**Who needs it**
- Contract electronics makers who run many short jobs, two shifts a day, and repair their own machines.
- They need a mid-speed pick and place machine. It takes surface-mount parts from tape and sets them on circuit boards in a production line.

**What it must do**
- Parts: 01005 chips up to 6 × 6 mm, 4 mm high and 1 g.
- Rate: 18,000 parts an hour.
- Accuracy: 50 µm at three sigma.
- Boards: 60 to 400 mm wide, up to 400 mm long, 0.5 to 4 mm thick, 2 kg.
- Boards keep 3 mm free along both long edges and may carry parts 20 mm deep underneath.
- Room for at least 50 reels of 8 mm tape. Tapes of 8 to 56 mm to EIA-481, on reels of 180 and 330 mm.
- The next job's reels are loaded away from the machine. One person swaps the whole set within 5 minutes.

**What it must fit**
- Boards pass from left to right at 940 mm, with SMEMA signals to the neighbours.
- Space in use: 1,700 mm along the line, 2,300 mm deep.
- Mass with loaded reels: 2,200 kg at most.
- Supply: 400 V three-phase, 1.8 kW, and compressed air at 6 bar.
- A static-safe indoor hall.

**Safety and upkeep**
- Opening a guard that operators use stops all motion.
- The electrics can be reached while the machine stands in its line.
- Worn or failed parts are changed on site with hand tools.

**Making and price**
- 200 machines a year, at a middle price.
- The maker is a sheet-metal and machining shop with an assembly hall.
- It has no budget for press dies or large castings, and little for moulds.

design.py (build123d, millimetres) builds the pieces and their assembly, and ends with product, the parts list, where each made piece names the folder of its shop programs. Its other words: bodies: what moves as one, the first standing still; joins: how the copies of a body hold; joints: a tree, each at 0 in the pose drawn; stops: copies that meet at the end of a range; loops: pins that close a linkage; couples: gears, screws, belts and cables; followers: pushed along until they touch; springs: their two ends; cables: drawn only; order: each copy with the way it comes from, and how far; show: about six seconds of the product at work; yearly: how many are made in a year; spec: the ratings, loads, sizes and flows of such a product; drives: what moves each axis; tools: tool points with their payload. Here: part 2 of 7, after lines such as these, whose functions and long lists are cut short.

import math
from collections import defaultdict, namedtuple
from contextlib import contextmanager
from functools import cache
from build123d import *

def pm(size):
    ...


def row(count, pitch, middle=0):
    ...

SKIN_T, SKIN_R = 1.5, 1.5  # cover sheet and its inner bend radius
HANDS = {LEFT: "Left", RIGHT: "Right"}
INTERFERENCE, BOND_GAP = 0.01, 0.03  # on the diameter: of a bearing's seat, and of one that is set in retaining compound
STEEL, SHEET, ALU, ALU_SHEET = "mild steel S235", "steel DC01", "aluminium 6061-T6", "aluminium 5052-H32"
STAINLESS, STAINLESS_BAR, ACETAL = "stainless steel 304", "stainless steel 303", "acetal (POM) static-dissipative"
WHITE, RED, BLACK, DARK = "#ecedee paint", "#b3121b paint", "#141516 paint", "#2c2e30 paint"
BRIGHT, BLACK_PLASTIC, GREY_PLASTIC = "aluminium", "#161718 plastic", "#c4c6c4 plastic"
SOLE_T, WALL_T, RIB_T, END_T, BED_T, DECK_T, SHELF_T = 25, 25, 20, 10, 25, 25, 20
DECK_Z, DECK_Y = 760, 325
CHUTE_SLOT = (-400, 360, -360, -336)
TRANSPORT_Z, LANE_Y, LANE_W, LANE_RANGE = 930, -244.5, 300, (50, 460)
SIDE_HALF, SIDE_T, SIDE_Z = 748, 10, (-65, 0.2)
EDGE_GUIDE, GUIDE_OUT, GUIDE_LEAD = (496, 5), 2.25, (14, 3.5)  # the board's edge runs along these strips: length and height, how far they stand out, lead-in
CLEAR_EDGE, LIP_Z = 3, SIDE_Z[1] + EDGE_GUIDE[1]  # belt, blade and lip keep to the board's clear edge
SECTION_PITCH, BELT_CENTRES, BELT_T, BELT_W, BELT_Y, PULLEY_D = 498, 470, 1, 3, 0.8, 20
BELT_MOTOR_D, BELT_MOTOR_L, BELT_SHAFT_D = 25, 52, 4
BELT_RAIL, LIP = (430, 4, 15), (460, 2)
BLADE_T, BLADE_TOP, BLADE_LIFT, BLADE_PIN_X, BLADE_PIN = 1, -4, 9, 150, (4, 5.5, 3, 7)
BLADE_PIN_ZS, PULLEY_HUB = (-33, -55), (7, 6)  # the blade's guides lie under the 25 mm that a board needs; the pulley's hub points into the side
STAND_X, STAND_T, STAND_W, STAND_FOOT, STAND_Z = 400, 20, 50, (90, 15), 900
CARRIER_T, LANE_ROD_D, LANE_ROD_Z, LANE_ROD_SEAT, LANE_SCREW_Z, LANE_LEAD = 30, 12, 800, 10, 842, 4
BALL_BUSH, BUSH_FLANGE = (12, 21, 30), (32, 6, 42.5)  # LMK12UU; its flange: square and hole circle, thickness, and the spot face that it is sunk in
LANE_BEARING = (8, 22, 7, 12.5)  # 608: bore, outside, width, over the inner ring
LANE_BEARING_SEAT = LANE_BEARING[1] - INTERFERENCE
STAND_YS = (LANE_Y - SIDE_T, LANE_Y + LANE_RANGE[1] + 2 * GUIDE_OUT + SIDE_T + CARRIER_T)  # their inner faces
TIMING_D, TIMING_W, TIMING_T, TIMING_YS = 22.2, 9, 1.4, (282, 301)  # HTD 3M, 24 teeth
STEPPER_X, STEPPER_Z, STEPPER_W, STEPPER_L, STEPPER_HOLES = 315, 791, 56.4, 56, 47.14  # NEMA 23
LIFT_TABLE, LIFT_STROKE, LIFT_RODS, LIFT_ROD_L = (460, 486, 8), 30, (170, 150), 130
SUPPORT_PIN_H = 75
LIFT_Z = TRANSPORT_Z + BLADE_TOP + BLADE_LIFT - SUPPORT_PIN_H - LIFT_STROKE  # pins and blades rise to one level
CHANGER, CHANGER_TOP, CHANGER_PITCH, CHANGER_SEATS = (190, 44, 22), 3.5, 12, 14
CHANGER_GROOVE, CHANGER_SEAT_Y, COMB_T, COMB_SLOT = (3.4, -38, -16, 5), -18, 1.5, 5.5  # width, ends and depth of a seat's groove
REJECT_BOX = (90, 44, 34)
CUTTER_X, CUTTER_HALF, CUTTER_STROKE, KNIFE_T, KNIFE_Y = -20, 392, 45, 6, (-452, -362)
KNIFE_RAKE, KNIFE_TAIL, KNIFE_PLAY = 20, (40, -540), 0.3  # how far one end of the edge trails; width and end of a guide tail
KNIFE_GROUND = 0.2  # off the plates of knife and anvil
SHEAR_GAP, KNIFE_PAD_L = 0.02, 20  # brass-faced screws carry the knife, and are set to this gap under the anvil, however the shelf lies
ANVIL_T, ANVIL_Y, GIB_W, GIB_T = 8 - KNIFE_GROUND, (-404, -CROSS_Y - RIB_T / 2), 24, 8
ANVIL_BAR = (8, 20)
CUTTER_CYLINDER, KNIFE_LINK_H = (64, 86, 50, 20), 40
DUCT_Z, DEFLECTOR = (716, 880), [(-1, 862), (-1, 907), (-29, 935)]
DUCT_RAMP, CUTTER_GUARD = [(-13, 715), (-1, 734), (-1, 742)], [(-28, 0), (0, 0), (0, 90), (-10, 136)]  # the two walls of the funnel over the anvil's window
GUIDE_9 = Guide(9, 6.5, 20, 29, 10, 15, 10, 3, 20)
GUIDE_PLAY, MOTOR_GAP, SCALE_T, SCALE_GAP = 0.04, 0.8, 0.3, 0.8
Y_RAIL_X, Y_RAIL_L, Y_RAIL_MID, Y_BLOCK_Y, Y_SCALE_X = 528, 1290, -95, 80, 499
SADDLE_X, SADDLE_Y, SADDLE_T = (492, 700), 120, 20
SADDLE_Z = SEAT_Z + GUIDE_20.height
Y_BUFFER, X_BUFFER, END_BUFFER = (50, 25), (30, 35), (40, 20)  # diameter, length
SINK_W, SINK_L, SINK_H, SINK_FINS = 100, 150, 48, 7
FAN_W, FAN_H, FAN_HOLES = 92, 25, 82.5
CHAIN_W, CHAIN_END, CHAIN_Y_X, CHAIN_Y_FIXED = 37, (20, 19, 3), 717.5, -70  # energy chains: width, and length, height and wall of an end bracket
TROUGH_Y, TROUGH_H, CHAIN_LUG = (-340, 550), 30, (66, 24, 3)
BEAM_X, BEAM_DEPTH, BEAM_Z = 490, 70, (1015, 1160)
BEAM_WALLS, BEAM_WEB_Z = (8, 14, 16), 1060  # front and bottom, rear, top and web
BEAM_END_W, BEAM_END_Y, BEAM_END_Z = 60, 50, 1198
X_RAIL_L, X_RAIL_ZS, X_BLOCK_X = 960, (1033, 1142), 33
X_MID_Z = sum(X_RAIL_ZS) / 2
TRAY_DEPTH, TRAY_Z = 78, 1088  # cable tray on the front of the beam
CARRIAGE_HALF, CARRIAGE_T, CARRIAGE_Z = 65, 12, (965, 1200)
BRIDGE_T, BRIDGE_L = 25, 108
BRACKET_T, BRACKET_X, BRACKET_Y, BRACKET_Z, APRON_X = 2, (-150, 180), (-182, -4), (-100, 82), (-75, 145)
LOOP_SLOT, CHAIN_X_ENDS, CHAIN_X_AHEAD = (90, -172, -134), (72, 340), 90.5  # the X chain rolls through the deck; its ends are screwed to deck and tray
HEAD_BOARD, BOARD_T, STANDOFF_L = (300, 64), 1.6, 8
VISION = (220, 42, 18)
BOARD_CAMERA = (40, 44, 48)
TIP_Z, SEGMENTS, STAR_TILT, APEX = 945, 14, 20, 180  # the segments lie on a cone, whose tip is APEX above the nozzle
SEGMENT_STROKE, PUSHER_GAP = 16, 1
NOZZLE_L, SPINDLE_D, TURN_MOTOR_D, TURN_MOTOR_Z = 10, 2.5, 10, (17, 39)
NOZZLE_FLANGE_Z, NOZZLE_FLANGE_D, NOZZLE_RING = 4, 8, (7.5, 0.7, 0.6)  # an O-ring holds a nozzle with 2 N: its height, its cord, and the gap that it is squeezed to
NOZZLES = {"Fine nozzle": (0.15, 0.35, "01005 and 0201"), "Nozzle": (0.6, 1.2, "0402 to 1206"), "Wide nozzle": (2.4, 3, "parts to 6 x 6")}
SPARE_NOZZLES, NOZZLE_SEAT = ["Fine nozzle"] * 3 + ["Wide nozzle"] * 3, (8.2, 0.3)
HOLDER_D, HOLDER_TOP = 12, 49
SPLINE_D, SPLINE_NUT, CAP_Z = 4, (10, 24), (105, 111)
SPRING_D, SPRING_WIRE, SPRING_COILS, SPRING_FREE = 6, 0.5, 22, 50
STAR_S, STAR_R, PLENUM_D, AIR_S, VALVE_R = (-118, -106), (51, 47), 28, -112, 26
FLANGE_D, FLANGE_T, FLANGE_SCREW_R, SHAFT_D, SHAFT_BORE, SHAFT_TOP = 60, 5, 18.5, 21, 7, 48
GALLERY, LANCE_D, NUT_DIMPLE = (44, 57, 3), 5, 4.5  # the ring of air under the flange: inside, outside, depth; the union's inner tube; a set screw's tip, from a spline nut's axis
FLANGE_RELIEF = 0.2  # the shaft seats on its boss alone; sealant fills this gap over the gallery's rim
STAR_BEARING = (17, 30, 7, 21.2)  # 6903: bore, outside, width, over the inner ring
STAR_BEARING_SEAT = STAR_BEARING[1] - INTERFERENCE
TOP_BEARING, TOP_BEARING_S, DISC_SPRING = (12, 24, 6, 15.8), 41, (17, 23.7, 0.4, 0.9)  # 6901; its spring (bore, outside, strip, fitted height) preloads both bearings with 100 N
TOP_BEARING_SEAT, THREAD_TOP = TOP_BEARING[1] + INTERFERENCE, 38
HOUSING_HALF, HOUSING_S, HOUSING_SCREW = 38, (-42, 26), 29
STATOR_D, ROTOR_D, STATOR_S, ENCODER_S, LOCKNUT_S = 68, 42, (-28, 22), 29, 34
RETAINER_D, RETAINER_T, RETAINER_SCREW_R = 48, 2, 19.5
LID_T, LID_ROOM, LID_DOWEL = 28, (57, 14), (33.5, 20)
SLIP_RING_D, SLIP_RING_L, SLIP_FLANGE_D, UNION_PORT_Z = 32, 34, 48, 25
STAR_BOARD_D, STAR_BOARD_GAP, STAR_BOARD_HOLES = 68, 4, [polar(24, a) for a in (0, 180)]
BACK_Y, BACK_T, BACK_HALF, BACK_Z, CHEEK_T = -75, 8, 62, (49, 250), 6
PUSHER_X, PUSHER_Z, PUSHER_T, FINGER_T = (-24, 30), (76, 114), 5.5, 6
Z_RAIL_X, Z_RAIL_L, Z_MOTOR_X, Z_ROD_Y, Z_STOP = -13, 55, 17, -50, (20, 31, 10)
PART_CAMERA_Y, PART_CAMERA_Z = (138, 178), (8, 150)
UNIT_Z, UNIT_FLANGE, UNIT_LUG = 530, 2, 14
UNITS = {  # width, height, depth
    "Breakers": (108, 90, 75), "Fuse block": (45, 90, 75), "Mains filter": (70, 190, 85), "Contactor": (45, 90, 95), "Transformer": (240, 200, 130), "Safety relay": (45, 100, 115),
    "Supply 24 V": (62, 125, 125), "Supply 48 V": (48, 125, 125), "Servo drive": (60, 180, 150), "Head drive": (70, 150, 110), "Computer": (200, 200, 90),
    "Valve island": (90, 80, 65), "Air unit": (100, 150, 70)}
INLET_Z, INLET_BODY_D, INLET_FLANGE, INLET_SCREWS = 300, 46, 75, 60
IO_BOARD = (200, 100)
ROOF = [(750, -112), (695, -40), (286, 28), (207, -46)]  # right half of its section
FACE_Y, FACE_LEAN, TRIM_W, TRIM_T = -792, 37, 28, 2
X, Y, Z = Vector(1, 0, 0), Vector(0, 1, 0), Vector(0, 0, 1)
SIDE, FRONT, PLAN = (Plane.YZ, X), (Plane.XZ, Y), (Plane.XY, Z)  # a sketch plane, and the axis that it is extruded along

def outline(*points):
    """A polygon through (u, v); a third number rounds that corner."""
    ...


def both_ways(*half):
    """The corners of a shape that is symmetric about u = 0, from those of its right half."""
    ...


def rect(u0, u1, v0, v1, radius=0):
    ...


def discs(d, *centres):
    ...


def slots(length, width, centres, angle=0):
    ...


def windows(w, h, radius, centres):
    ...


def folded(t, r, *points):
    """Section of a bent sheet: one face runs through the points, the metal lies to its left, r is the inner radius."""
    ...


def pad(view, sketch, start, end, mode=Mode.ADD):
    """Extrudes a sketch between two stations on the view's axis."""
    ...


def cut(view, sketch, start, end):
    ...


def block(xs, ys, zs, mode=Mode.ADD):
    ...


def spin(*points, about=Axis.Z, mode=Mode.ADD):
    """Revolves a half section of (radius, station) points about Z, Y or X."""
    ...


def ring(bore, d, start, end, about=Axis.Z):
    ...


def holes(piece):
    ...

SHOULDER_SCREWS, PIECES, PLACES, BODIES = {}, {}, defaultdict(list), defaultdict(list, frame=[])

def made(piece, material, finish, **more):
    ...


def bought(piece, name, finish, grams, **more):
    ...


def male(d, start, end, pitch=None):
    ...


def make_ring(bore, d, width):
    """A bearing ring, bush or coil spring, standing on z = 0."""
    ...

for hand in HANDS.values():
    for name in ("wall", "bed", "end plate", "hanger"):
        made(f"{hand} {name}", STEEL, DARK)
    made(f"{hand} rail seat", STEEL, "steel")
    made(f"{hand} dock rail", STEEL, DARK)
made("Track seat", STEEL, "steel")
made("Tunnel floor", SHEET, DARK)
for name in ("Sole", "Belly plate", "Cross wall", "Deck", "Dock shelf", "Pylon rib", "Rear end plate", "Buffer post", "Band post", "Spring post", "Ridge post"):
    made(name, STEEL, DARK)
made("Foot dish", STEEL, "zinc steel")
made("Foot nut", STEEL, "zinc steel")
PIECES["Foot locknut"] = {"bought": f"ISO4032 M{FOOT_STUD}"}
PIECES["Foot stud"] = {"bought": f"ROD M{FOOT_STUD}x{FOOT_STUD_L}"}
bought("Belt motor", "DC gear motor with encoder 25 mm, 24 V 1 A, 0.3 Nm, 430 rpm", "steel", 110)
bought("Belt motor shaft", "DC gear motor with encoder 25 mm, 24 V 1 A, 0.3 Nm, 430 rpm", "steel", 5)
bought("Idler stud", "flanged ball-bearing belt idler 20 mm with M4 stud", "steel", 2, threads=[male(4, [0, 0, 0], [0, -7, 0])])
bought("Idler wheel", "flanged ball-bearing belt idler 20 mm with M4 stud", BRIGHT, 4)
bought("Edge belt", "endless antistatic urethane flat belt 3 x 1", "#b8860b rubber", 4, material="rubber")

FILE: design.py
bought("Light barrier", "reflex light barrier 24 V", BLACK_PLASTIC, 8)
bought("Lane rod", "hardened and ground shaft 12 h6", "steel", 470)
bought("Lift rod", "hardened and ground shaft 12 h6 x 130, 60 HRC, one end tapped M6", "steel", 112)
bought("Ball bush", "linear ball bush LMK12UU with square flange", "steel", 60)
bought("Lane screw", "ball screw 10 x 4 with flanged nut, ends machined", "steel", 330)
bought("Lane nut", "ball screw 10 x 4 with flanged nut, ends machined", "steel", 70)
PIECES["Lane bearing inner"] = PIECES["Lane bearing outer"] = {"bought": "BEARING 608"}
bought("Timing pulley", "toothed pulley HTD 3M, 24 teeth, 9 wide, bore 8", BRIGHT, 16)
bought("Long timing belt", "toothed belt HTD 3M, 9 wide, 1671 long", "black rubber", 38, material="rubber")
bought("Short timing belt", "toothed belt HTD 3M, 9 wide, 270 long", "black rubber", 6, material="rubber")
bought("Stepper", "stepper motor NEMA 23, 24 V 2.8 A, 1 Nm", BLACK_PLASTIC, 600)
bought("Stepper shaft", "stepper motor NEMA 23, 24 V 2.8 A, 1 Nm", "steel", 100)
bought("Lift cylinder", "compact air cylinder 25 x 30, double acting", BRIGHT, 210)
bought("Lift piston", "compact air cylinder 25 x 30, double acting", "steel", 130)
bought("Cutter cylinder", "compact air cylinder 50 x 45, double acting", BRIGHT, 620)
bought("Cutter piston", "compact air cylinder 50 x 45, double acting", "steel", 280)
bought("Support pin", "board support pin with a magnet in its foot, 75 high", "steel", 35)
for name in ("Conveyor side", "Lane stand", "Lane carrier", "Lane stop", "Belt pulley", "Nozzle changer", "Knife link"):
    made(name, ALU, BRIGHT)
for name in ("Edge guide", "Clamp guide", "Clamp lip", "Clamp blade", "Reject box", "Changer comb", "Changer spacer"):
    made(name, STAINLESS, "stainless steel")
made("Belt rail", ACETAL, "white plastic")
bought("Blade spacer", "nylon spacer 8 x 4.2 x 4", "white plastic", 0.2)
made("Stepper bracket", STEEL, "zinc steel")
made("Belt guard", SHEET, DARK)
made("Lift table", STEEL, "blackened steel")
made("Knife", "tool steel O1", "steel")
made("Anvil", "tool steel O1", "steel")
made("Knife gib", "brass C360", "brass")
made("Anvil bar", STEEL, "zinc steel")
made("Tape duct", SHEET, BLACK)
made("Tape deflector", SHEET, BLACK)
made("Duct ramp", SHEET, BLACK)
made("Cutter guard", SHEET, BLACK)
bought("Knife pad", f"set screw M10 x {KNIFE_PAD_L} with a brass pad and a locking patch", "brass", 9, threads=[male(10, [0, 0, -3], [0, 0, -KNIFE_PAD_L])])
made("Chute front", SHEET, DARK)
made("Chute cheek", SHEET, DARK)


@cache
def make_conveyor_side():
    """Its inner face is y = 0, the top of the belts z = 0."""
    z0, z1 = SIDE_Z
    with BuildPart() as side:
        pad(FRONT, rect(*pm(SIDE_HALF), z0, z1, 4), -SIDE_T, 0)
        cut(FRONT, slots(110, 20, [(x, -45) for x in (*pm(660), *pm(520), *pm(310))]), -SIDE_T, 0)
        holes("Conveyor side")
    return side.part


@cache
def make_belt_rail():
    """Carries the upper run of a belt."""
    length, t, h = BELT_RAIL
    with BuildPart() as rail:
        pad(FRONT, rect(*pm(length / 2), -BELT_T - 0.1 - h, -BELT_T - 0.1, 3), 0, t)
        holes("Belt rail")
    return rail.part


@cache
def make_edge_guide(piece):
    """Lies on a side and overhangs its belt; both ends lead the board in."""
    (length, t), (run, aside_by) = EDGE_GUIDE, GUIDE_LEAD
    with BuildPart() as guide:
        pad(PLAN, outline(*both_ways((length / 2, -SIDE_T), (length / 2, GUIDE_OUT - aside_by), (length / 2 - run, GUIDE_OUT))), 0, t)
        holes(piece)
    return guide.part


@cache
def make_clamp_lip():
    length, t = LIP
    with BuildPart() as lip:
        pad(PLAN, outline(*both_ways((length / 2, -SIDE_T), (length / 2, GUIDE_OUT), (length / 2 - 12, GUIDE_OUT + CLEAR_EDGE))), 0, t)
        holes("Clamp lip")
    return lip.part


@cache
def make_clamp_blade():
    """The lift table pushes its legs, and it presses the board's edge against the lip."""
    foot = LIFT_Z + LIFT_STROKE - BLADE_LIFT - TRANSPORT_Z
    half, width = BELT_RAIL[0] / 2 - 5, BLADE_PIN[0] + 0.3
    with BuildPart() as blade:
        pad(FRONT, outline(*both_ways((BLADE_PIN_X - 15, -28, 3), (BLADE_PIN_X - 15, foot, 3), (BLADE_PIN_X + 15, foot, 3), (BLADE_PIN_X + 15, -28, 3), (half, -28, 3), (half, BLADE_TOP, 2))), 0, BLADE_T)
        cut(FRONT, slots(BLADE_LIFT + BLADE_PIN[0] + 0.05, width, [(x, z - BLADE_LIFT / 2) for x in pm(BLADE_PIN_X) for z in BLADE_PIN_ZS], 90), 0, BLADE_T)
    return blade.part


@cache
def make_belt_pulley():
    r, y0, y1, (hub, length) = PULLEY_D / 2, BELT_Y - 0.1, BELT_Y + BELT_W + 0.1, PULLEY_HUB
    with BuildPart() as pulley:
        spin((0, -length), (hub / 2, -length), (hub / 2, y0), (r, y0), (r, y1), (r + 0.7, y1), (r + 0.7, y1 + 1), (0, y1 + 1), about=Axis.Y)
        holes("Belt pulley")
    return pulley.part


@cache
def make_idler_stud():
    with BuildPart() as stud:
        spin((0, -7), (2, -7), (2, 0), (4, 0), (4, 0.4), (3, 0.4), (3, 4.6), (4, 4.6), (4, 5.2), (0, 5.2), about=Axis.Y)
        cut(FRONT, outline(*[polar(1.45, 60 * k) for k in range(6)]), 3, 5.2)
    return stud.part


@cache
def make_idler_wheel():
    r = PULLEY_D / 2
    with BuildPart() as wheel:
        spin((3.03, 0.45), (r, 0.45), (r, 3.9), (r + 0.7, 3.9), (r + 0.7, 4.55), (3.03, 4.55), about=Axis.Y)
    return wheel.part


@cache
def make_belt_motor():
    r = BELT_SHAFT_D / 2 + 0.03
    with BuildPart() as motor:
        spin((0, -BELT_MOTOR_L), (BELT_MOTOR_D / 2 - 2, -BELT_MOTOR_L), (BELT_MOTOR_D / 2, 2 - BELT_MOTOR_L), (BELT_MOTOR_D / 2, 0), (3.45, 0), (3.45, 2.5), (r, 2.5),
             (r, -8), (4, -8), (4, -12.1), (0, -12.1), about=Axis.Y)
        holes("Belt motor")
    return motor.part


@cache
def make_belt_motor_shaft():
    r = BELT_SHAFT_D / 2 - 0.01
    with BuildPart() as shaft:
        spin((0, -12.05), (3.9, -12.05), (3.9, -8.05), (r, -8.05), (r, SIDE_T + 5), (0, SIDE_T + 5), about=Axis.Y)
        block(pm(2), (SIDE_T, SIDE_T + 5), (1.5, 2), Mode.SUBTRACT)  # flat for the set screw
    return shaft.part


@cache
def make_lane_stand():
    """Holds one end of a guide rod and of a width screw. Its inner face is y = 0."""
    foot, foot_h = STAND_FOOT
    with BuildPart() as stand:
        pad(FRONT, outline(*both_ways((foot / 2, 0), (foot / 2, foot_h), (STAND_W / 2, foot_h, 7), (STAND_W / 2, STAND_Z - DECK_Z, 4))), -STAND_T, 0)
        cut(FRONT, discs(LANE_BEARING_SEAT, (0, LANE_SCREW_Z - DECK_Z)), -LANE_BEARING[2], 0)
        holes("Lane stand")
    return stand.part


@cache
def make_lane_carrier():
    with BuildPart() as carrier:
        pad(FRONT, rect(*pm(STAND_W / 2), LANE_ROD_Z - DECK_Z - 18, STAND_Z - DECK_Z, 4), 0, CARRIER_T)
        cut(FRONT, discs(BUSH_FLANGE[2], (0, LANE_ROD_Z - DECK_Z)), CARRIER_T - BUSH_FLANGE[1], CARRIER_T)
        holes("Lane carrier")
    return carrier.part


@cache
def make_lane_rod():
    r, length = LANE_ROD_D / 2 - 0.01, STAND_YS[1] - STAND_YS[0] + 2 * (LANE_ROD_SEAT - 1)
    with BuildPart() as rod:
        spin((0, 0), (r - 0.5, 0), (r, 0.5), (r, length - 0.5), (r - 0.5, length), (0, length), about=Axis.Y)
    return rod.part


@cache
def make_ball_bush():
    """Screws hold its flange, so that a worn bush comes out without heat."""
    (bore, d, length), (square, t, _) = BALL_BUSH, BUSH_FLANGE
    with BuildPart() as bush:
        pad(PLAN, discs(d - 0.02), 0, length - t)
        pad(PLAN, windows(square, square, 4, [(0, 0)]), length - t, length)
        cut(PLAN, discs(bore + 0.02), 0, length)
        holes("Ball bush")
    return bush.part


@cache
def make_lane_screw():
    r, length = LANE_BEARING[0] / 2, STAND_YS[1] - STAND_YS[0]
    end = TIMING_YS[1] + 18 - STAND_YS[0]
    with BuildPart() as screw:
        spin((0, -LANE_BEARING[2]), (r, -LANE_BEARING[2]), (r, 0), (5, 0), (5, length), (r, length), (r, end), (0, end), about=Axis.Y)
    return screw.part


@cache
def make_lane_nut():
    with BuildPart() as nut:
        ring(10.06, 19.96, 0, CARRIER_T - 2, Axis.Y)
        pad(FRONT, rect(*pm(20), *pm(12), 6), -6, 0)
        cut(FRONT, discs(10.06), -6, 0)
        holes("Lane nut")
    return nut.part


@cache
def make_lane_stop():
    """A sleeve on each guide rod ends the travel at the narrowest lane."""
    with BuildPart() as sleeve:
        ring(LANE_ROD_D + 0.5, 25, 0, LANE_RANGE[0] + 2 * (GUIDE_OUT + SIDE_T), Axis.Y)
        holes("Lane stop")
    return sleeve.part


@cache
def make_timing_pulley():
    r = TIMING_D / 2
    with BuildPart() as pulley:
        spin((4, 0), (r + 1.2, 0), (r + 1.2, 0.8), (r, 0.8), (r, TIMING_W + 1.2), (r + 1.2, TIMING_W + 1.2), (r + 1.2, TIMING_W + 2), (8, TIMING_W + 2), (8, 18), (4, 18), about=Axis.Y)
        holes("Timing pulley")
    return pulley.part


@cache
def make_stepper():
    with BuildPart() as motor:
        pad(FRONT, rect(*pm(STEPPER_W / 2), *pm(STEPPER_W / 2), 4), -STEPPER_L, 0)
        pad(FRONT, discs(38.1), 0, 1.6)
        cut(FRONT, discs(8.06), -8, 1.6)
        cut(FRONT, discs(30), -46, -8)
        holes("Stepper")
    return motor.part


@cache
def make_stepper_shaft():
    with BuildPart() as shaft:
        spin((0, -45.95), (14.8, -45.95), (14.8, -8.05), (4, -8.05), (4, 24), (0, 24), about=Axis.Y)
    return shaft.part


@cache
def make_stepper_bracket():
    t, z = 3, STEPPER_Z - DECK_Z
    with BuildPart() as bracket:
        pad(SIDE, folded(t, t, (0, z + 29), (0, 0), (28, 0)), *pm(42))
        cut(FRONT, discs(38.4, (0, z)), 0, t)
        holes("Stepper bracket")
    return bracket.part


@cache
def make_belt_guard():
    """Covers the timing belts; its front lip hangs between the stands."""
    front, top, half = TIMING_YS[0] - 0.2, LANE_SCREW_Z + 15, STAND_X + STAND_W / 2
    with BuildPart() as guard:
        pad(SIDE, folded(SKIN_T, SKIN_R, (front, LANE_SCREW_Z - 14), (front, top), (DECK_Y, top), (DECK_Y, DECK_Z - DECK_T + 3)), *pm(half))
        for side in HANDS:
            block((side * (half - STAND_W - 5), side * half), (front - SKIN_T, front + 2), (DECK_Z, top + SKIN_T), Mode.SUBTRACT)
        holes("Belt guard")
    return guard.part


@cache
def make_lift_table():
    w, depth, t = LIFT_TABLE
    with BuildPart() as table:
        pad(PLAN, rect(*pm(w / 2), *pm(depth / 2), 10), -t, 0)
        holes("Lift table")
    return table.part


@cache
def make_lift_rod():
    r = BALL_BUSH[0] / 2 - 0.01
    with BuildPart() as rod:
        spin((0, -LIFT_ROD_L), (r - 1, -LIFT_ROD_L), (r, 1 - LIFT_ROD_L), (r, -0.5), (r - 0.5, 0), (0, 0))
        holes("Lift rod")
    return rod.part


@cache
def make_cylinder(piece, size, stroke):
    """Barrel of a compact cylinder; its rod leaves at z = 0, upward."""
    w, length, bore, rod = size
    with BuildPart() as barrel:
        pad(PLAN, rect(*pm(w / 2), *pm(w / 2), 5), -length, 0)
        cut(PLAN, discs(bore), -16 - stroke - 8, -16)
        cut(PLAN, discs(rod + 0.06), -16, 0)
        holes(piece)
    return barrel.part


@cache
def make_piston(piece, size, stroke, out):
    _, _, bore, rod = size
    with BuildPart() as piston:
        spin((0, -24 - stroke), (bore / 2 - 0.03, -24 - stroke), (bore / 2 - 0.03, -16 - stroke), (rod / 2, -16 - stroke), (rod / 2, out), (0, out))
        holes(piece)
    return piston.part


@cache
def make_support_pin():
    with BuildPart() as pin:
        spin((0, 0), (10, 0), (10, 10), (3, 16), (3, SUPPORT_PIN_H - 8), (1, SUPPORT_PIN_H), (0, SUPPORT_PIN_H))
    return pin.part


@cache
def make_nozzle_changer():
    """A nozzle is lowered into the front of a groove, and slid back until its flange is under the comb and drops into its seat."""
    (w, depth, h), (width, y0, y1, deep) = CHANGER, CHANGER_GROOVE
    with BuildPart() as magazine:
        pad(PLAN, rect(*pm(w / 2), -depth, 0, 3), -h, 0)
        cut(PLAN, windows(width, y1 - y0, 1.5, [(x, (y0 + y1) / 2) for x in row(CHANGER_SEATS, CHANGER_PITCH)]), -deep, 0)
        cut(PLAN, discs(NOZZLE_SEAT[0], *[(x, CHANGER_SEAT_Y) for x in row(CHANGER_SEATS, CHANGER_PITCH)]), -NOZZLE_SEAT[1], 0)
        holes("Nozzle changer")
    return magazine.part


@cache
def make_changer_spacer():
    with BuildPart() as spacer:
        pad(PLAN, rect(*pm(CHANGER[0] / 2), -11, -1, 2), 0, COMB_T)
        holes("Changer spacer")
    return spacer.part


@cache
def make_changer_comb():
    """Holds a nozzle down by its flange while the segment rises off it."""
    tips = CHANGER_SEAT_Y - 6
    with BuildPart() as comb:
        pad(PLAN, rect(*pm(CHANGER[0] / 2), tips, -1, 2), 0, COMB_T)
        cut(PLAN, slots(12 + COMB_SLOT, COMB_SLOT, [(x, tips) for x in row(CHANGER_SEATS, CHANGER_PITCH)], 90), 0, COMB_T)
        holes("Changer comb")
    return comb.part


@cache
def make_reject_box():
    (w, depth, h), t = REJECT_BOX, 1
    with BuildPart() as box:
        pad(SIDE, folded(t, t, (-depth, 0), (-depth, -h), (0, -h), (0, 20)), *pm(w / 2 - 2.5))
        pad(FRONT, folded(t, t, (-w / 2, 0), (-w / 2, -h), (w / 2, -h), (w / 2, 0)), 2.5 - depth, -2.5)
        holes("Reject box")
    return box.part


@cache
def make_knife(bevel=KNIFE_T - 0.5):
    """Its raked edge shears a few tapes at a time; two tails keep it square between the gibs."""
    (y0, y1), (tail, end), half = KNIFE_Y, KNIFE_TAIL, CUTTER_HALF - KNIFE_PLAY
    left, right = Vector(-half, y1), Vector(half, y1 - KNIFE_RAKE)
    with BuildPart() as knife:
        pad(PLAN, outline((half - tail, y0, 10), (half - tail, end, 3), (half, end, 3), (right.X, right.Y), (left.X, left.Y),
                          (-half, end, 3), (tail - half, end, 3), (tail - half, y0, 10)), 0, KNIFE_T - KNIFE_GROUND)
        if bevel:
            across = Plane((left + right) / 2, x_dir=Z.cross(right - left), z_dir=right - left)
            extrude(across * outline((-bevel, 0), (1, 0), (1, bevel + 1)), amount=half + 5, both=True, mode=Mode.SUBTRACT)
        holes("Knife")
    return knife.part


@cache
def make_anvil():
    """Lies over the knife; the tape comes down through its window, and is sheared at the far edge."""
    with BuildPart() as anvil:
        pad(PLAN, rect(*pm(CUTTER_HALF + GIB_W), *ANVIL_Y, 4), 0, ANVIL_T)
        cut(PLAN, rect(*pm(CUTTER_HALF - 12), CHUTE_SLOT[2], CHUTE_SLOT[3] - 2, 4), 0, ANVIL_T)
        cut(PLAN, windows(68, 32, 4, [(0, ANVIL_Y[0])]), 0, ANVIL_T)  # for the knife's link
        holes("Anvil")
    return anvil.part


@cache
def make_knife_gib():
    with BuildPart() as gib:
        pad(PLAN, rect(*pm(GIB_W / 2), KNIFE_TAIL[1] - 5, ANVIL_Y[1] - 1, 2), 0, GIB_T)
        holes("Knife gib")
    return gib.part


@cache
def make_knife_pad():
    with BuildPart() as screw:
        spin((0, -KNIFE_PAD_L), (5, -KNIFE_PAD_L), (5, -3), (3.5, -3), (3.5, -0.5), (3, 0), (0, 0))
        cut(PLAN, outline(*[polar(5 / math.sqrt(3), 60 * k) for k in range(6)]), -KNIFE_PAD_L, 5 - KNIFE_PAD_L)
    return screw.part


@cache
def make_anvil_bar():
    """Holds the cutting edge of the anvil down along its length."""
    with BuildPart() as bar:
        block(pm(CUTTER_HALF), (-ANVIL_BAR[0], 0), (0, ANVIL_BAR[1]))
        holes("Anvil bar")
    return bar.part


@cache
def make_knife_link():
    with BuildPart() as link:
        pad(FRONT, rect(*pm(30), 0, KNIFE_LINK_H, 3), 0, 16)
        holes("Knife link")
    return link.part


@cache
def make_tape_duct():
    x0, x1 = (x - CUTTER_X for x in CHUTE_SLOT[:2])
    with BuildPart() as duct:
        pad(PLAN, folded(1, 1, (x1 + 6, -36), (x1 + 6, 0), (x0 - 6, 0), (x0 - 6, -36)), *DUCT_Z)
        holes("Tape duct")
    return duct.part


@cache
def make_tape_deflector(*corners):
    """The upper one turns the empty tapes down into the duct, the lower one leads them into the anvil's window."""
    with BuildPart() as deflector:
        pad(SIDE, folded(1, 1, *corners), CHUTE_SLOT[0] - CUTTER_X - 3, CHUTE_SLOT[1] - CUTTER_X + 3)
    return deflector.part


@cache
def make_cutter_guard():
    """Front wall of the duct: it keeps curled tape in, and fingers out of the anvil's window."""
    with BuildPart() as guard:
        pad(SIDE, folded(SKIN_T, SKIN_R, *CUTTER_GUARD), CHUTE_SLOT[0] - CUTTER_X - 3, CHUTE_SLOT[1] - CUTTER_X + 3)
        holes("Cutter guard")
    return guard.part


CHUTE_EDGE = [(450, 0), (400, 0), (400, -90), (335, -230), (335, -330)]  # a side of the waste chute, from under the shelf
CHUTE_DEPTH = 66


@cache
def make_chute_cheek():
    with BuildPart() as cheek:
        pad(FRONT, folded(SKIN_T, SKIN_R, *CHUTE_EDGE), *pm(CHUTE_DEPTH / 2))
        holes("Chute cheek")
    return cheek.part


@cache
def make_chute_front():
    with BuildPart() as front:
        pad(FRONT, outline(*both_ways(*[(x + 4, min(z, -1)) for x, z in CHUTE_EDGE[1:]])), -SKIN_T, 0)
    return front.part


# ---- Gantry
def buy_guide(name, size, length, kg_m, block_g):
    for part, grams in (("rail", round(kg_m * length)), ("block", block_g)):
        bought(f"{name} {part}", f"profile rail ball guide, size {size}, {length} long, preloaded, with wipers", "steel", grams)


buy_guide("Y", 20, Y_RAIL_L, 2.2, 300)
buy_guide("X", 15, X_RAIL_L, 1.45, 180)
bought("Y magnet track", "iron-core linear motor 300 V 3 A, 220 N, 500 N peak", "stainless steel", 8200)
bought("Y coil", "iron-core linear motor 300 V 3 A, 220 N, 500 N peak", BLACK_PLASTIC, 3100)
bought("X magnet track", "iron-core linear motor 300 V 1.5 A, 110 N, 300 N peak", "stainless steel", 3200)
bought("X coil", "iron-core linear motor 300 V 1.5 A, 110 N, 300 N peak", BLACK_PLASTIC, 560)
bought("Y scale", "self-adhesive steel scale with an absolute code track, 1270 long", "stainless steel", 20)
bought("X scale", "self-adhesive steel scale with an absolute code track, 920 long", "stainless steel", 15)
bought("Y read head", "absolute optical read head 5 V, two-wire RS-485, 0.5 um", BLACK_PLASTIC, 30)
bought("X read head", "absolute optical read head 5 V, two-wire RS-485, 0.5 um, low case", BLACK_PLASTIC, 15)
for name, (d, length) in (("Y buffer", Y_BUFFER), ("X buffer", X_BUFFER), ("End buffer", END_BUFFER)):
    bought(name, f"urethane stop buffer {d} x {length} with M8 stud", "black rubber", round(d * d * length / 900), threads=[male(8, [0, 0, 0], [0, 0, -12])])

bought("Chain end", "end bracket with strain relief for an energy chain 31 x 16", BLACK_PLASTIC, 9)
made("Chain trough", "galvanised steel DX51D", "zinc steel")
made("Chain lug", STAINLESS, "stainless steel")
bought("Fan", "fan 92 x 25, 24 V 3 W", BLACK_PLASTIC, 110)
bought("Vision module", "camera interface module 24 V 6 W", "#63675f paint", 220)
bought("Board camera", "fiducial camera with ring light 24 V 3 W", BLACK_PLASTIC, 120)
PIECES["Standoff"] = {"bought": f"STANDOFF M3x{STANDOFF_L}"}
made("Saddle", ALU, "black anodised")
made("Heat sink", "aluminium 6063-T6", "black anodised")
made("Beam end", ALU, BRIGHT)
made("Beam", "aluminium 6063-T6", "#4a4d48 anodised")
made("Cable tray", ALU_SHEET, BLACK)
made("Carriage", ALU, "black anodised")
made("Bridge", ALU, "black anodised")
made("Head bracket", ALU_SHEET, DARK)
made("Head board", "FR4", "black")


def rail_section(g, play=0):
    w, h, waist = g.rail_w / 2 + play, g.rail_h + play, g.rail_w * 0.1
    return outline(*both_ways((w, 0), (w, 0.4 * g.rail_h), (w - waist, 0.5 * g.rail_h), (w - waist, 0.65 * g.rail_h - play), (w, 0.75 * g.rail_h - play), (w, h)))


@cache
def make_rail(piece, g, length):
    with BuildPart() as rail:
        pad(FRONT, rail_section(g), *pm(length / 2))
        holes(piece)
    return rail.part


@cache
def make_rail_block(piece, g):
    with BuildPart() as part:
        block(pm(g.block_w / 2), pm(g.block_l * 0.36), (g.rail_h / 4, g.height))
        block(pm(g.block_w / 2 - 0.5), pm(g.block_l / 2), (g.rail_h / 4, g.height - 0.5))  # end caps and wipers
        cut(FRONT, rail_section(g, GUIDE_PLAY), *pm(g.block_l / 2))
        holes(piece)
    return part.part


@cache
def make_magnet_track(piece, w, length, h):
    """Magnets under a stainless cover, on a back iron that is screwed down along both edges."""
    with BuildPart() as track:
        pad(FRONT, outline(*both_ways((w / 2, 0), (w / 2, h / 2), (w / 2 - 12, h / 2), (w / 2 - 13, h))), *pm(length / 2))
        holes(piece)
    return track.part


@cache
def make_scale(w, length):
    with BuildPart() as strip:
        block(pm(w / 2), pm(length / 2), (0, SCALE_T))
    return strip.part


@cache
def make_buffer(d, length):
    with BuildPart() as buffer:
        spin((0, -12), (4, -12), (4, 0), (d / 2, 0), (d / 2, length, min(d * 0.4, length * 0.7)), (0, length))
    return buffer.part


@cache
def make_saddle():
    """Joins two rail blocks, a coil and an end of the beam."""
    x0, x1 = (x - Y_RAIL_X for x in SADDLE_X)
    with BuildPart() as saddle:
        pad(PLAN, rect(x0, x1, *pm(SADDLE_Y), 8), 0, SADDLE_T)
        cut(PLAN, windows(22, 70, 8, [(42, y) for y in pm(60)]), 0, SADDLE_T)
        holes("Saddle")
    return saddle.part


@cache
def make_heat_sink():
    """Extruded; its thick outer fins take the fan's screws."""
    base, outer, fin = 8, 14, 4
    gap = (SINK_W - 2 * outer - (SINK_FINS - 2) * fin) / (SINK_FINS - 1)
    with BuildPart() as sink:
        pad(FRONT, rect(*pm(SINK_W / 2), 0, SINK_H), *pm(SINK_L / 2))
        for x in row(SINK_FINS - 1, gap + fin):
            cut(FRONT, rect(x - gap / 2, x + gap / 2, SINK_H - 3 * gap, SINK_H), *pm(SINK_L / 2))
        cut(FRONT, windows(32, base, 0, [(x, base + 3) for x in pm(20)]), *pm(SINK_L / 2))
        holes("Heat sink")
    return sink.part


@cache
def make_fan(piece):
    with BuildPart() as fan:
        pad(PLAN, rect(*pm(FAN_W / 2), *pm(FAN_W / 2), 5), 0, FAN_H)
        cut(PLAN, discs(FAN_W - 5), 0, FAN_H)
        pad(PLAN, discs(36), 0, FAN_H)
        for angle in range(0, 360, 72):
            pad(PLAN, outline(polar(16, angle), polar(FAN_W / 2 - 1, angle), polar(FAN_W / 2 - 1, angle + 22), polar(16, angle + 40)), 8, 10)
        holes(piece)
    return fan.part


@cache
def make_beam(stock=0):
    """A two-cell extrusion. The rear face has stock, and is milled for the rails."""
    thin, rear, thick = BEAM_WALLS
    y0, y1 = pm(BEAM_DEPTH / 2)
    z0, z1, web = (z - X_MID_Z for z in (*BEAM_Z, BEAM_WEB_Z))
    with BuildPart() as beam:
        pad(SIDE, rect(y0, y1 + stock, z0, z1), *pm(BEAM_X))
        cut(SIDE, rect(y0 + thin, y1 - rear, z0 + thin, web - thick / 2, 3), *pm(BEAM_X))
        cut(SIDE, rect(y0 + thin, y1 - rear, web + thick / 2, z1 - thick, 3), *pm(BEAM_X))
        holes("Beam")
    return beam.part


@cache
def make_beam_end():
    h = BEAM_END_Z - SADDLE_Z - SADDLE_T
    with BuildPart() as end:
        pad(SIDE, outline(*both_ways((BEAM_END_Y, 0), (BEAM_END_Y, h - 22), (BEAM_END_Y - 22, h))), 0, BEAM_END_W)
        cut(SIDE, windows(56, 50, 10, [(0, 60)]), 25, BEAM_END_W)  # lightening pocket
        holes("Beam end")
    return end.part


@cache
def make_cable_tray():
    with BuildPart() as tray:
        pad(SIDE, folded(SKIN_T, SKIN_R, (-TRAY_DEPTH, TRAY_Z - BEAM_Z[0]), (-TRAY_DEPTH, -SKIN_T), (30, -SKIN_T)), *pm(BEAM_X - 5))
        holes("Cable tray")
    return tray.part


@cache
def make_chain_end():
    """The chain leaves it along Y; the cables are tied down in it."""
    length, h, t = CHAIN_END
    with BuildPart() as bracket:
        pad(FRONT, rect(*pm(CHAIN_W / 2), 0, h), *pm(length / 2))
        cut(FRONT, rect(*pm(CHAIN_W / 2 - t), t, h), *pm(length / 2))
        holes("Chain end")
    return bracket.part


@cache
def make_chain_trough():
    """The Y chain unrolls on its floor, and its wall keeps it off the magnets."""
    half = CHAIN_W / 2
    with BuildPart() as trough:
        pad(FRONT, folded(SKIN_T, SKIN_R, (-half - 2 * SKIN_T - 0.5, TROUGH_H), (-half - 2 * SKIN_T - 0.5, 0), (half, 0)), *pm((TROUGH_Y[1] - TROUGH_Y[0]) / 2))
        holes("Chain trough")
    return trough.part


@cache
def make_chain_lug():
    """Carries the moving end of a Y chain, beside the saddle."""
    w, length, t = CHAIN_LUG
    with BuildPart() as lug:
        pad(PLAN, rect(CHAIN_W / 2 - w, CHAIN_W / 2, *pm(length / 2), 3), 0, t)
        holes("Chain lug")
    return lug.part


@cache
def make_carriage():
    z0, z1 = (z - X_MID_Z for z in CARRIAGE_Z)
    with BuildPart() as carriage:
        pad(FRONT, outline(*both_ways((25, z0, 4), (CARRIAGE_HALF, z0 + 35, 4), (CARRIAGE_HALF, z1, 4))), 0, CARRIAGE_T)
        holes("Carriage")
    return carriage.part


@cache
def make_bridge():
    """Reaches over the beam: it carries the read head and the head bracket, and meets the X buffers."""
    with BuildPart() as bridge:
        pad(PLAN, rect(*pm(CARRIAGE_HALF), -BRIDGE_L, 0, 4), -BRIDGE_T, 0)
        cut(PLAN, rect(*pm(CARRIAGE_HALF - 18), 12 - BRIDGE_L, -22, 8), 5 - BRIDGE_T, 0)
        holes("Bridge")
    return bridge.part


@cache
def make_head_bracket():
    """A deck, slotted for the trailing cables, with an apron for the vision module and an upstand for the head board."""
    (y0, y1), (z0, z1) = BRACKET_Y, BRACKET_Z
    with BuildPart() as bracket:
        pad(SIDE, folded(BRACKET_T, BRACKET_T, (y0 + BRACKET_T, z0), (y0 + BRACKET_T, 0), (y1, 0), (y1, z1)), *BRACKET_X)
        for xs, ys in (((BRACKET_X[0], APRON_X[0]), (y0, LOOP_SLOT[1])), ((APRON_X[1], BRACKET_X[1]), (y0, y0 + 8)), ((BRACKET_X[0], LOOP_SLOT[0]), LOOP_SLOT[1:])):
            block(xs, ys, (z0, BRACKET_T), Mode.SUBTRACT)
        holes("Head bracket")
    return bracket.part


@cache
def make_head_board():
    with BuildPart() as board:
        pad(PLAN, rect(*pm(HEAD_BOARD[0] / 2), *pm(HEAD_BOARD[1] / 2), 2), 0, BOARD_T)
        holes("Head board")
    return board.part


@cache
def make_vision_module():
    w, h, depth = VISION
    with BuildPart() as module:
        block(pm(w / 2), pm(h / 2), (0, 2))
        pad(PLAN, rect(*pm(w / 2 - 12), *pm(h / 2), 3), 0, depth)
        cut(PLAN, windows(w - 40, 3, 0, [(0, y) for y in row(3, 10)]), depth - 3, depth)
        holes("Vision module")
    return module.part


@cache
def make_board_camera():
    w, depth, h = BOARD_CAMERA
    with BuildPart() as camera:
        pad(PLAN, rect(*pm(w / 2), -depth, 0, 3), 10, h)
        pad(PLAN, discs(w - 4, (0, -depth / 2)), 0, 10)  # ring light
        cut(PLAN, discs(16, (0, -depth / 2)), 0, 6)
        holes("Board camera")
    return camera.part


# ---- Placement head
buy_guide("Z", 9, Z_RAIL_L, 0.38, 16)
for name, (_, _, parts) in NOZZLES.items():
    bought(name, f"vacuum nozzle with ceramic tip and O-ring, 2 N to pull off, for {parts}", BLACK_PLASTIC, 0.4)
bought("Nozzle ring", PIECES["Nozzle"]["bought"], "black rubber", 0.01, material="rubber NBR")
bought("Turn stator", "hollow-shaft brushless motor with encoder, 10 mm, 12 V 0.3 A, 2 mNm", "steel", 7)
bought("Turn rotor", "hollow-shaft brushless motor with encoder, 10 mm, 12 V 0.3 A, 2 mNm", "steel", 2)
bought("Spline nut", "miniature hollow ball spline, 4 mm, with air port", "steel", 7)
bought("Spline shaft", "miniature hollow ball spline, 4 mm, with air port", "steel", 5,
       threads=[male(4, [0, 0, HOLDER_TOP], [0, 0, HOLDER_TOP - 6.5]), male(4, [0, 0, CAP_Z[0]], [0, 0, CAP_Z[1]])])
bought("Vacuum valve", "three-way cartridge solenoid valve 4 mm, 12 V 0.3 W", "brass", 1)
bought("Star stator", "frameless torque motor 68 x 50, 48 V 6.7 A, 3 Nm, 9 Nm peak", "copper", 700)
bought("Star rotor", "frameless torque motor 68 x 50, 48 V 6.7 A, 3 Nm, 9 Nm peak", "steel", 400)
PIECES["Star bearing inner"] = PIECES["Star bearing outer"] = {"bought": "BEARING 6903"}
PIECES["Top bearing inner"] = PIECES["Top bearing outer"] = {"bought": "BEARING 6901"}
bought("Disc spring", "preload disc spring for a 24 mm ball bearing, 0.4 thick, 100 N at 0.9 mm", "steel", 0.7, flexible=True)
bought("Encoder disc", "absolute optical ring encoder 5 V, two-wire RS-485, 48 mm, 18 bit", "stainless steel", 25)
bought("Encoder reader", "absolute optical ring encoder 5 V, two-wire RS-485, 48 mm, 18 bit", BLACK_PLASTIC, 4)
bought("Locknut", "self-locking shaft nut GUK M17 x 1, with nylon insert", "blackened steel", 13, threads=[{**male(17, [0, 0, 5], [0, 0, 0], 1), "male": False}])
bought("Slip ring case", "slip ring, 6 ways 3 A, with sealed two-passage rotary air union and inner tube", BLACK_PLASTIC, 60)
bought("Slip ring rotor", "slip ring, 6 ways 3 A, with sealed two-passage rotary air union and inner tube", "brass", 20)
bought("Z coil", "flat linear motor 48 V 2 A, 12 N, 36 N peak", BLACK_PLASTIC, 60)
bought("Z magnet", "flat linear motor 48 V 2 A, 12 N, 36 N peak", "steel", 18)
bought("Z read head", "miniature absolute optical read head 5 V, two-wire RS-485, 1 um", BLACK_PLASTIC, 4)
bought("Z scale", "self-adhesive steel scale with an absolute code track, 36 long", "stainless steel", 0.4)
bought("Force sensor", "button load cell 20 N, 5 V", "stainless steel", 0.4)
bought("Z spring rod", "ground steel rod 4 x 80", "steel", 8)
bought("Part camera", "component camera with prism and ring light 24 V 5 W", BLACK_PLASTIC, 330)
bought("Vacuum generator", "twin ejector, one side switched and with blow-off valve, each with filter and vacuum sensor, 24 V 2 W", GREY_PLASTIC, 80)
bought("Board spacer", "nylon spacer 6 x 3.2 x 4", "white plastic", 0.1)
made("Segment holder", ALU, BRIGHT)
made("Segment cap", STAINLESS_BAR, "stainless steel")
made("Segment spring", STAINLESS, "stainless steel")
made("Z spring", STAINLESS, "stainless steel")
made("Star", ALU, BRIGHT)
made("Star shaft", STAINLESS_BAR, "stainless steel", threads=[male(17, [0, 0, ENCODER_S - 1], [0, 0, THREAD_TOP], 1)])
made("Rotor spacer", STAINLESS_BAR, "stainless steel")
made("Bearing retainer", STAINLESS, "stainless steel")
made("Star board", "FR4", "green")
for name in ("Star housing", "Housing lid", "Head back", "Head cheek"):
    made(name, ALU, "black anodised")
for name in ("Pusher", "Pusher finger", "Z stop"):
    made(name, ALU, BRIGHT)


@cache
def make_nozzle(piece):
    """It slips over the spindle; its mouth has a lead-in, and a groove holds its O-ring."""
    bore, tip, _ = NOZZLES[piece]
    r, z, flange, (at, cord, gap) = SPINDLE_D / 2 + 0.02, NOZZLE_FLANGE_Z, NOZZLE_FLANGE_D / 2, NOZZLE_RING
    groove, wide = SPINDLE_D / 2 + gap, 0.7 * cord
    with BuildPart() as nozzle:
        spin((bore / 2, 0), (tip / 2, 0), (tip / 2, 2), (1.5, z), (flange, z), (flange, z + 1), (2.5, z + 1), (2.5, NOZZLE_L), (r + 0.5, NOZZLE_L), (r, NOZZLE_L - 0.9),
             (r, at + wide), (groove, at + wide), (groove, at - wide), (r, at - wide), (r, NOZZLE_L - 5), (0.6, NOZZLE_L - 5), (0.6, z), (bore / 2, 2))
    return nozzle.part


@cache
def make_nozzle_ring():
    at, cord, gap = NOZZLE_RING
    with BuildPart() as o_ring:
        with Locations((0, 0, at)):
            Torus((SPINDLE_D + gap) / 2, cord / 2)
    return o_ring.part


@cache
def make_turn_stator():
    (z0, z1), r = TURN_MOTOR_Z, SPINDLE_D / 2 + 0.02
    with BuildPart() as stator:
        spin((r, z0), (TURN_MOTOR_D / 2 - 0.02, z0), (TURN_MOTOR_D / 2 - 0.02, z1), (r, z1), (r, z1 - 3), (2.7, z1 - 3), (2.7, z0 + 3), (r, z0 + 3))
    return stator.part


@cache
def make_turn_rotor():
    (z0, z1), r = TURN_MOTOR_Z, SPINDLE_D / 2
    with BuildPart() as rotor:
        spin((0.6, NOZZLE_L - 5), (r - 0.3, NOZZLE_L - 5), (r, NOZZLE_L - 4.5), (r, z0 + 3.03), (2.5, z0 + 3.03), (2.5, z1 - 3.03), (r, z1 - 3.03), (r, z1), (0.6, z1))
    return rotor.part


@cache
def make_segment_holder():
    """Holds a turning motor under its spline shaft."""
    (z0, z1), r, bore = TURN_MOTOR_Z, HOLDER_D / 2, TURN_MOTOR_D / 2
    with BuildPart() as holder:
        spin((bore + 0.3, z0), (r, z0), (r, HOLDER_TOP - 0.5), (r - 0.5, HOLDER_TOP), (0, HOLDER_TOP), (0, z1), (bore, z1), (bore, z0 + 0.3))
        holes("Segment holder")
    return holder.part


@cache
def make_segment_cap():
    z0, z1 = CAP_Z
    with BuildPart() as cap:
        spin((0, z0), (4.5, z0), (4.5, z0 + 1.5), (3.5, z0 + 1.5), (3.5, z1 - 0.5), (3, z1), (0, z1))
        holes("Segment cap")
    return cap.part


@cache
def make_spline_nut():
    """Its port opens into a chamber that the shaft's cross hole stays in over the whole stroke. A set screw in its dimple sets its height and turns the port to the air way."""
    z0, z1, r = HOLDER_TOP, HOLDER_TOP + SPLINE_NUT[1], SPLINE_D / 2 + 0.02
    outside = (SPLINE_NUT[0] - BOND_GAP) / 2
    air_way = Plane((0, 0, APEX + AIR_S / math.cos(math.radians(STAR_TILT))), z_dir=(0, *polar(-1, STAR_TILT)))
    with BuildPart() as nut:
        spin((r, z0), (outside - 0.5, z0), (outside, z0 + 0.5), (outside, z1 - 0.8), (outside - 0.5, z1), (r, z1), (r, z1 - 2), (3, z1 - 2), (3, z0 + 2), (r, z0 + 2))
        cut(FRONT, discs(3, (0, z0 + 13.5)), 0, SPLINE_NUT[0])
        block(pm(0.5), (-3.1, -1.7), (z0, z1))  # the row of balls that keys the shaft
        extrude(air_way.offset(NUT_DIMPLE) * discs(4.04), amount=3, mode=Mode.SUBTRACT)
    return nut.part


@cache
def make_spline_shaft():
    r, foot, collar = SPLINE_D / 2, HOLDER_TOP - 6.5, HOLDER_TOP + SPLINE_NUT[1] + SEGMENT_STROKE
    port = HOLDER_TOP + SPLINE_NUT[1] - 3.5
    with BuildPart() as shaft:
        spin((0.75, foot), (r, foot), (r, collar), (2.4, collar), (2.4, collar + 1), (r, collar + 1), (r, CAP_Z[1]), (0, CAP_Z[1]), (0, port + 1), (0.75, port + 1))
        cut(FRONT, discs(1.2, (0, port)), 0, r)
        block(pm(0.52), (-3, -1.68), (HOLDER_TOP - 0.1, collar + 0.1), Mode.SUBTRACT)
    return shaft.part


@cache
def make_vacuum_valve():
    """At rest it joins its nozzle to the plenum; switched, to the gallery at its tip."""
    top = STAR_S[1] - GALLERY[2]
    with BuildPart() as valve:
        ring(0, 4 - BOND_GAP, STAR_S[0] - STAR_BOARD_GAP, top)
        cut(SIDE, discs(2, (0, AIR_S)), *pm(2))
        cut(PLAN, discs(2), top - 1.5, top)
    return valve.part


@cache
def make_star():
    """The rotor: fourteen slanted seats, each with an air way and a valve. The plenum in its middle holds the waiting parts; the gallery round it picks and places."""
    (s0, s1), (r0, r1), (_, gallery, deep) = STAR_S, STAR_R, GALLERY
    with BuildPart() as star:
        spin((0, s0), (r0 - 0.5, s0), (r0, s0 + 0.5), (r0, s0 + 2), (r1, s1), (gallery / 2, s1), (gallery / 2, s1 - deep), (PLENUM_D / 2 + 0.5, s1 - deep), (PLENUM_D / 2, s1 - deep - 0.5),
             (PLENUM_D / 2, s0 + 3), (0, s0 + 3))
        holes("Star")
    return star.part


@cache
def make_star_shaft():
    """Its flange roofs the gallery, which a cross hole joins to its bore."""
    s, bore, seat, journal, pilot = STAR_S[1], SHAFT_BORE / 2, STAR_BEARING[0] / 2, TOP_BEARING[0] / 2, PLENUM_D / 2 - 0.01
    boss, floor, roof = GALLERY[0] / 2, s - GALLERY[2], s + FLANGE_RELIEF
    with BuildPart() as shaft:
        spin((bore, floor - 1.5), (pilot - 0.4, floor - 1.5), (pilot, floor - 1.1), (pilot, floor), (boss, floor), (boss, roof), (FLANGE_D / 2, roof), (FLANGE_D / 2, s + FLANGE_T),
             (SHAFT_D / 2, s + FLANGE_T), (SHAFT_D / 2, HOUSING_S[0]), (seat, HOUSING_S[0]), (seat, THREAD_TOP - 0.8), (seat - 0.8, THREAD_TOP), (seat - 0.8, TOP_BEARING_S),
             (journal, TOP_BEARING_S), (journal, SHAFT_TOP - 0.5), (journal - 0.5, SHAFT_TOP), (bore, SHAFT_TOP))
        holes("Star shaft")
    return shaft.part


@cache
def make_rotor_spacer():
    with BuildPart() as spacer:
        ring(STAR_BEARING[0] + 0.1, SHAFT_D, 0, STATOR_S[0] - HOUSING_S[0] - STAR_BEARING[2])
    return spacer.part


@cache
def make_top_bearing(is_inner):
    bore, d, width, over = TOP_BEARING
    r, back, play = (over / 2, bore / 2, 0) if is_inner else (over / 2 + 0.1, d / 2, 0.05)
    low, high = (width / 2 + z for z in pm(0.5 + play))
    with BuildPart() as race:
        spin((back, 0), (r, 0), (r, low), (r + 0.4, low), (r + 0.4, high), (r, high), (r, width), (back, width))
    return race.part


@cache
def make_disc_spring():
    bore, d, t, fitted = DISC_SPRING
    with BuildPart() as spring:
        spin((d / 2, 0), (d / 2, t), (bore / 2, fitted + 0.3), (bore / 2, fitted + 0.3 - t))
    return spring.part


@cache
def make_star_housing():
    (s0, s1), shoulder = HOUSING_S, HOUSING_S[0] + STAR_BEARING[2]
    with BuildPart() as housing:
        pad(PLAN, rect(*pm(HOUSING_HALF), *pm(HOUSING_HALF), 6), s0, s1)
        cut(PLAN, discs(STATOR_D), STATOR_S[0], s1)
        cut(PLAN, discs(STATOR_D - 8), shoulder + 4, s1)
        cut(PLAN, discs(STAR_BEARING[1] - 3), s0, s1)
        cut(PLAN, discs(STAR_BEARING_SEAT), s0, shoulder)
        holes("Star housing")
    return housing.part


@cache
def make_bearing_retainer():
    with BuildPart() as retainer:
        ring(STAR_BEARING[1] - 3, RETAINER_D, -RETAINER_T, 0)
        holes("Bearing retainer")
    return retainer.part


@cache
def make_housing_lid():
    """Covers the encoder, and holds the upper bearing, whose outer ring slides under the disc spring."""
    with BuildPart() as lid:
        pad(PLAN, rect(*pm(HOUSING_HALF - 1), *pm(HOUSING_HALF - 1), 6), 0, LID_T)
        cut(PLAN, discs(LID_ROOM[0]), 0, LID_ROOM[1])
        cut(PLAN, discs(TOP_BEARING_SEAT), 0, TOP_BEARING_S + TOP_BEARING[2] + DISC_SPRING[3] - HOUSING_S[1])
        cut(PLAN, discs(16), 0, LID_T)
        holes("Housing lid")
    return lid.part


@cache
def make_encoder_disc():
    r, h = STAR_BEARING[0] / 2, ENCODER_S - STATOR_S[1]
    with BuildPart() as disc:
        spin((r + 0.01, 0), (13, 0), (13, h - 2), (24, h - 2), (24, h), (r + 0.01, h))
    return disc.part


@cache
def make_locknut():
    with BuildPart() as nut:
        ring(STAR_BEARING[0], 28, 0, LOCKNUT_S - ENCODER_S)
        cut(PLAN, windows(4, 4, 0, [polar(14, a) for a in range(0, 360, 90)]), 0, LOCKNUT_S - ENCODER_S)
    return nut.part


@cache
def make_slip_ring_case():
    with BuildPart() as case:
        spin((6.03, 0), (SLIP_FLANGE_D / 2, 0), (SLIP_FLANGE_D / 2, 3), (SLIP_RING_D / 2, 3), (SLIP_RING_D / 2, SLIP_RING_L), (4, SLIP_RING_L), (4, SLIP_RING_L + 6),
             (2, SLIP_RING_L + 6), (2, SLIP_RING_L - 4), (6.03, SLIP_RING_L - 4))
        cut(SIDE, discs(2.5, (0, UNION_PORT_Z)), 0, SLIP_RING_D / 2)
        holes("Slip ring case")
    return case.part


@cache
def make_slip_ring_rotor():
    """Its inner tube takes the holding vacuum down to the plenum; the station's air goes round the tube, to the gallery."""
    foot, end = (s - HOUSING_S[1] - LID_T for s in (SHAFT_TOP, STAR_S[1] - GALLERY[2] - 1.5))
    spigot, tube = (SHAFT_BORE - BOND_GAP) / 2, LANCE_D / 2
    with BuildPart() as rotor:
        spin((2, end), (spigot, end), (spigot, end + 1.8), (tube, end + 1.8), (tube, foot - 8), (spigot, foot - 8), (spigot, foot), (6, foot), (6, UNION_PORT_Z - 1.5), (3, UNION_PORT_Z - 1.5),
             (3, UNION_PORT_Z + 1.5), (6, UNION_PORT_Z + 1.5), (6, SLIP_RING_L - 4.05), (2, SLIP_RING_L - 4.05))
        cut(PLAN, discs(1.6, *[polar(tube + 0.85, a) for a in range(0, 360, 90)]), foot - 8, UNION_PORT_Z)
    return rotor.part


@cache
def make_star_board():
    with BuildPart() as board:
        ring(5, STAR_BOARD_D, 0, BOARD_T)
        holes("Star board")
    return board.part


@cache
def make_head_back():
    with BuildPart() as back:
        pad(FRONT, rect(*pm(BACK_HALF), *BACK_Z, 8), BACK_Y - BACK_T, BACK_Y)
        cut(FRONT, windows(50, 70, 10, [(0, 185)]), BACK_Y - BACK_T, BACK_Y)
        holes("Head back")
    return back.part


@cache
def make_head_cheek():
    """Carries the star's housing and the part camera; its underside is cut away for the star."""
    end = PART_CAMERA_Y[1]
    with BuildPart() as cheek:
        pad(SIDE, outline((BACK_Y, 60), (-48, 60, 8), (-22, 114, 12), (end, 114, 8), (end, 152, 8), (30, 222, 20), (BACK_Y, 240)), *pm(CHEEK_T / 2))
        cut(SIDE, discs(30, (-52, 160), (74, 150)), *pm(CHEEK_T / 2))
        cut(SIDE, discs(22, (113, 143), (-52, 212)), *pm(CHEEK_T / 2))
        holes("Head cheek")
    return cheek.part


@cache
def make_pusher():
    with BuildPart() as pusher:
        block(PUSHER_X, (0, PUSHER_T), PUSHER_Z)
        holes("Pusher")
    return pusher.part


@cache
def make_pusher_finger():
    """Reaches over the segment that stands at the station."""
    root = BACK_Y + GUIDE_9.height
    with BuildPart() as finger:
        pad(PLAN, outline(*both_ways((20, root, 1), (20, root + 8, 3), (3.5, -18, 10), (3.5, 3.5, 2))), 0, FINGER_T)
        holes("Pusher finger")
    return finger.part


@cache
def make_z_stop():
    w, depth, h = Z_STOP
    with BuildPart() as part:
        pad(PLAN, outline(*both_ways((w / 2, 0), (w / 2, depth, 6))), 0, h)
        holes("Z stop")
    return part.part


@cache
def make_part_camera():
    """Its slanted window faces the nozzle opposite the station."""
    (y0, y1), (z0, z1) = PART_CAMERA_Y, PART_CAMERA_Z
    with BuildPart() as camera:
        pad(SIDE, outline((y0 - 22, z0), (y1 - 14, z0), (y1, z0 + 14), (y1, z1), (y0, z1), (y0, 37), (y0 - 22, 19)), *pm(20))
        block(pm(HOUSING_HALF), (y0, y1), (z1 - 32, z1))
        holes("Part camera")
    return camera.part


@cache
def make_segment_spring():
    return make_ring(SPRING_D - 2 * SPRING_WIRE, SPRING_D, SEGMENT_SPRING_L)


@cache
def make_z_spring():
    return make_ring(SPRING_D - 2 * SPRING_WIRE, SPRING_D, Z_SPRING_L)


# ---- Electrics and air
bought("Breakers", "three-pole circuit breaker 400 V 16 A with two fuse holders 6 A", GREY_PLASTIC, 750)
bought("Fuse block", "five-way fuse terminal 24 V: 1, 2, 6, 10 and 10 A", GREY_PLASTIC, 180)
bought("Mains filter", "three-phase mains filter 480 V 16 A", "zinc steel", 1300)
bought("Contactor", "three-pole contactor 400 V 18 A with mirror contact, coil 24 V 5 W", GREY_PLASTIC, 480)
bought("Transformer", "three-phase transformer 200-415 V to 210 V, 2500 VA, with thermal cut-out", "#3a3f46 paint", 27000)
bought("Safety relay", "two-channel safety relay with manual reset, four contacts at once and two delayed 0.3 s, 24 V 3 W", "#d8b511 plastic", 320)
bought("Supply 24 V", "power supply 400 V to 24 V 20 A", BRIGHT, 1100)
bought("Supply 48 V", "power supply 210 V to 48 V 10 A", BRIGHT, 900)
bought("Servo drive", "servo amplifier 210 V, 3 A, 9 A peak, with safe stop 1, braking resistor, and short-circuit braking without power", "#2c2e30 plastic", 1600)
bought("Head drive", "two-axis servo amplifier 48 V, 8 A, 20 A peak, with safe stop 1", "#2c2e30 plastic", 900)
bought("Computer", "fanless industrial computer with motion, camera and I/O cards, 24 V 90 W", "#4a4d50 paint", 4200)
bought("Valve island", "valve island with one 5/3 and one 5/2 valve, 24 V 4 W", GREY_PLASTIC, 620)
bought("Air unit", "air filter 5 um, regulator set to 5 bar, and dump valve 24 V 2 W", BRIGHT, 950)
bought("Mains inlet", "CEE appliance inlet, five poles, 400 V 16 A", "#c0281e plastic", 190)
bought("Line inlet", "panel with air coupling G1/4 and two SMEMA connectors, 24 V", BRIGHT, 260)
bought("Earth lug", "earth terminal block, 6 mm2", "brass", 25)
bought("Earth tab", "weld-on earthing tab 6.3 mm", "steel", 2, material=SHEET)
made("Conveyor board", "FR4", "green")


@cache
def make_cabinet_unit(piece):
    """A case with cooling slots, on a flange with a lug above and below; its terminals are on its top and bottom."""
    w, h, depth = UNITS[piece]
    with BuildPart() as unit:
        block(pm(w / 2), pm(h / 2 + UNIT_LUG), (0, UNIT_FLANGE))
        block(pm(w / 2), pm(h / 2), (0, depth))
        cut(PLAN, windows(w - 16, 4, 0, [(0, v) for v in row(4, h / 6)]), depth - 3, depth)
        holes(piece)
    return unit.part


@cache
def make_inlet(piece):
    with BuildPart() as inlet:
        pad(FRONT, windows(INLET_FLANGE, INLET_FLANGE, 6, [(0, 0)]), -4, 0)
        pad(FRONT, discs(INLET_BODY_D), 0, 35)
        if piece == "Mains inlet":
            ring(50, 58, -42, -4, Axis.Y)
            pad(FRONT, discs(5, *[polar(13, a) for a in range(-90, 270, 72)]), -36, -4)
        else:
            pad(FRONT, discs(21, *[polar(15, a) for a in range(-90, 270, 120)]), -22, -4)
        holes(piece)
    return inlet.part


@cache
def make_conveyor_board():
    with BuildPart() as board:
        pad(PLAN, windows(*IO_BOARD, 2, [(0, 0)]), 0, BOARD_T)
        holes("Conveyor board")
    return board.part


# ---- Hoods
for name in ("Hood roof", "Hood face", "Hood arm", "Hood lug", "Hinge bar"):
    made(name, ALU_SHEET, WHITE)
made("Hood trim", ALU_SHEET, BLACK)
made("Window", "PC static-dissipative", "clear")
for name in ("Ridge tube", "Ridge leg", "Ridge ear"):
    made(name, STEEL, WHITE)
made("Spring boss", STEEL, DARK)
bought("Gas spring barrel", "stop-and-stay gas spring 18 / 8, 140 stroke, 55 N with 40 N of friction", BLACK, 130)
bought("Gas spring rod", "stop-and-stay gas spring 18 / 8, 140 stroke, 55 N with 40 N of friction", "blackened steel", 85)
bought("Window hinge", "friction torque hinge 4 Nm", "blackened steel", 45)
bought("Window hinge leaf", "friction torque hinge 4 Nm", "blackened steel", 40)
bought("Hood switch", "coded safety switch 24 V, two channels, range 20 mm", BLACK_PLASTIC, 45)
bought("Switch key", "coded key for a safety switch", BLACK_PLASTIC, 25)
made("Window rail", ALU, BRIGHT)


def face_depth(z):
    """Where the leaning face of a hood lies at that height."""
    return FACE_Y + (z - ROOF[0][1]) * math.tan(math.radians(FACE_LEAN))


def on_face(x, z):
    return x, (z - ROOF[0][1]) / math.cos(math.radians(FACE_LEAN))
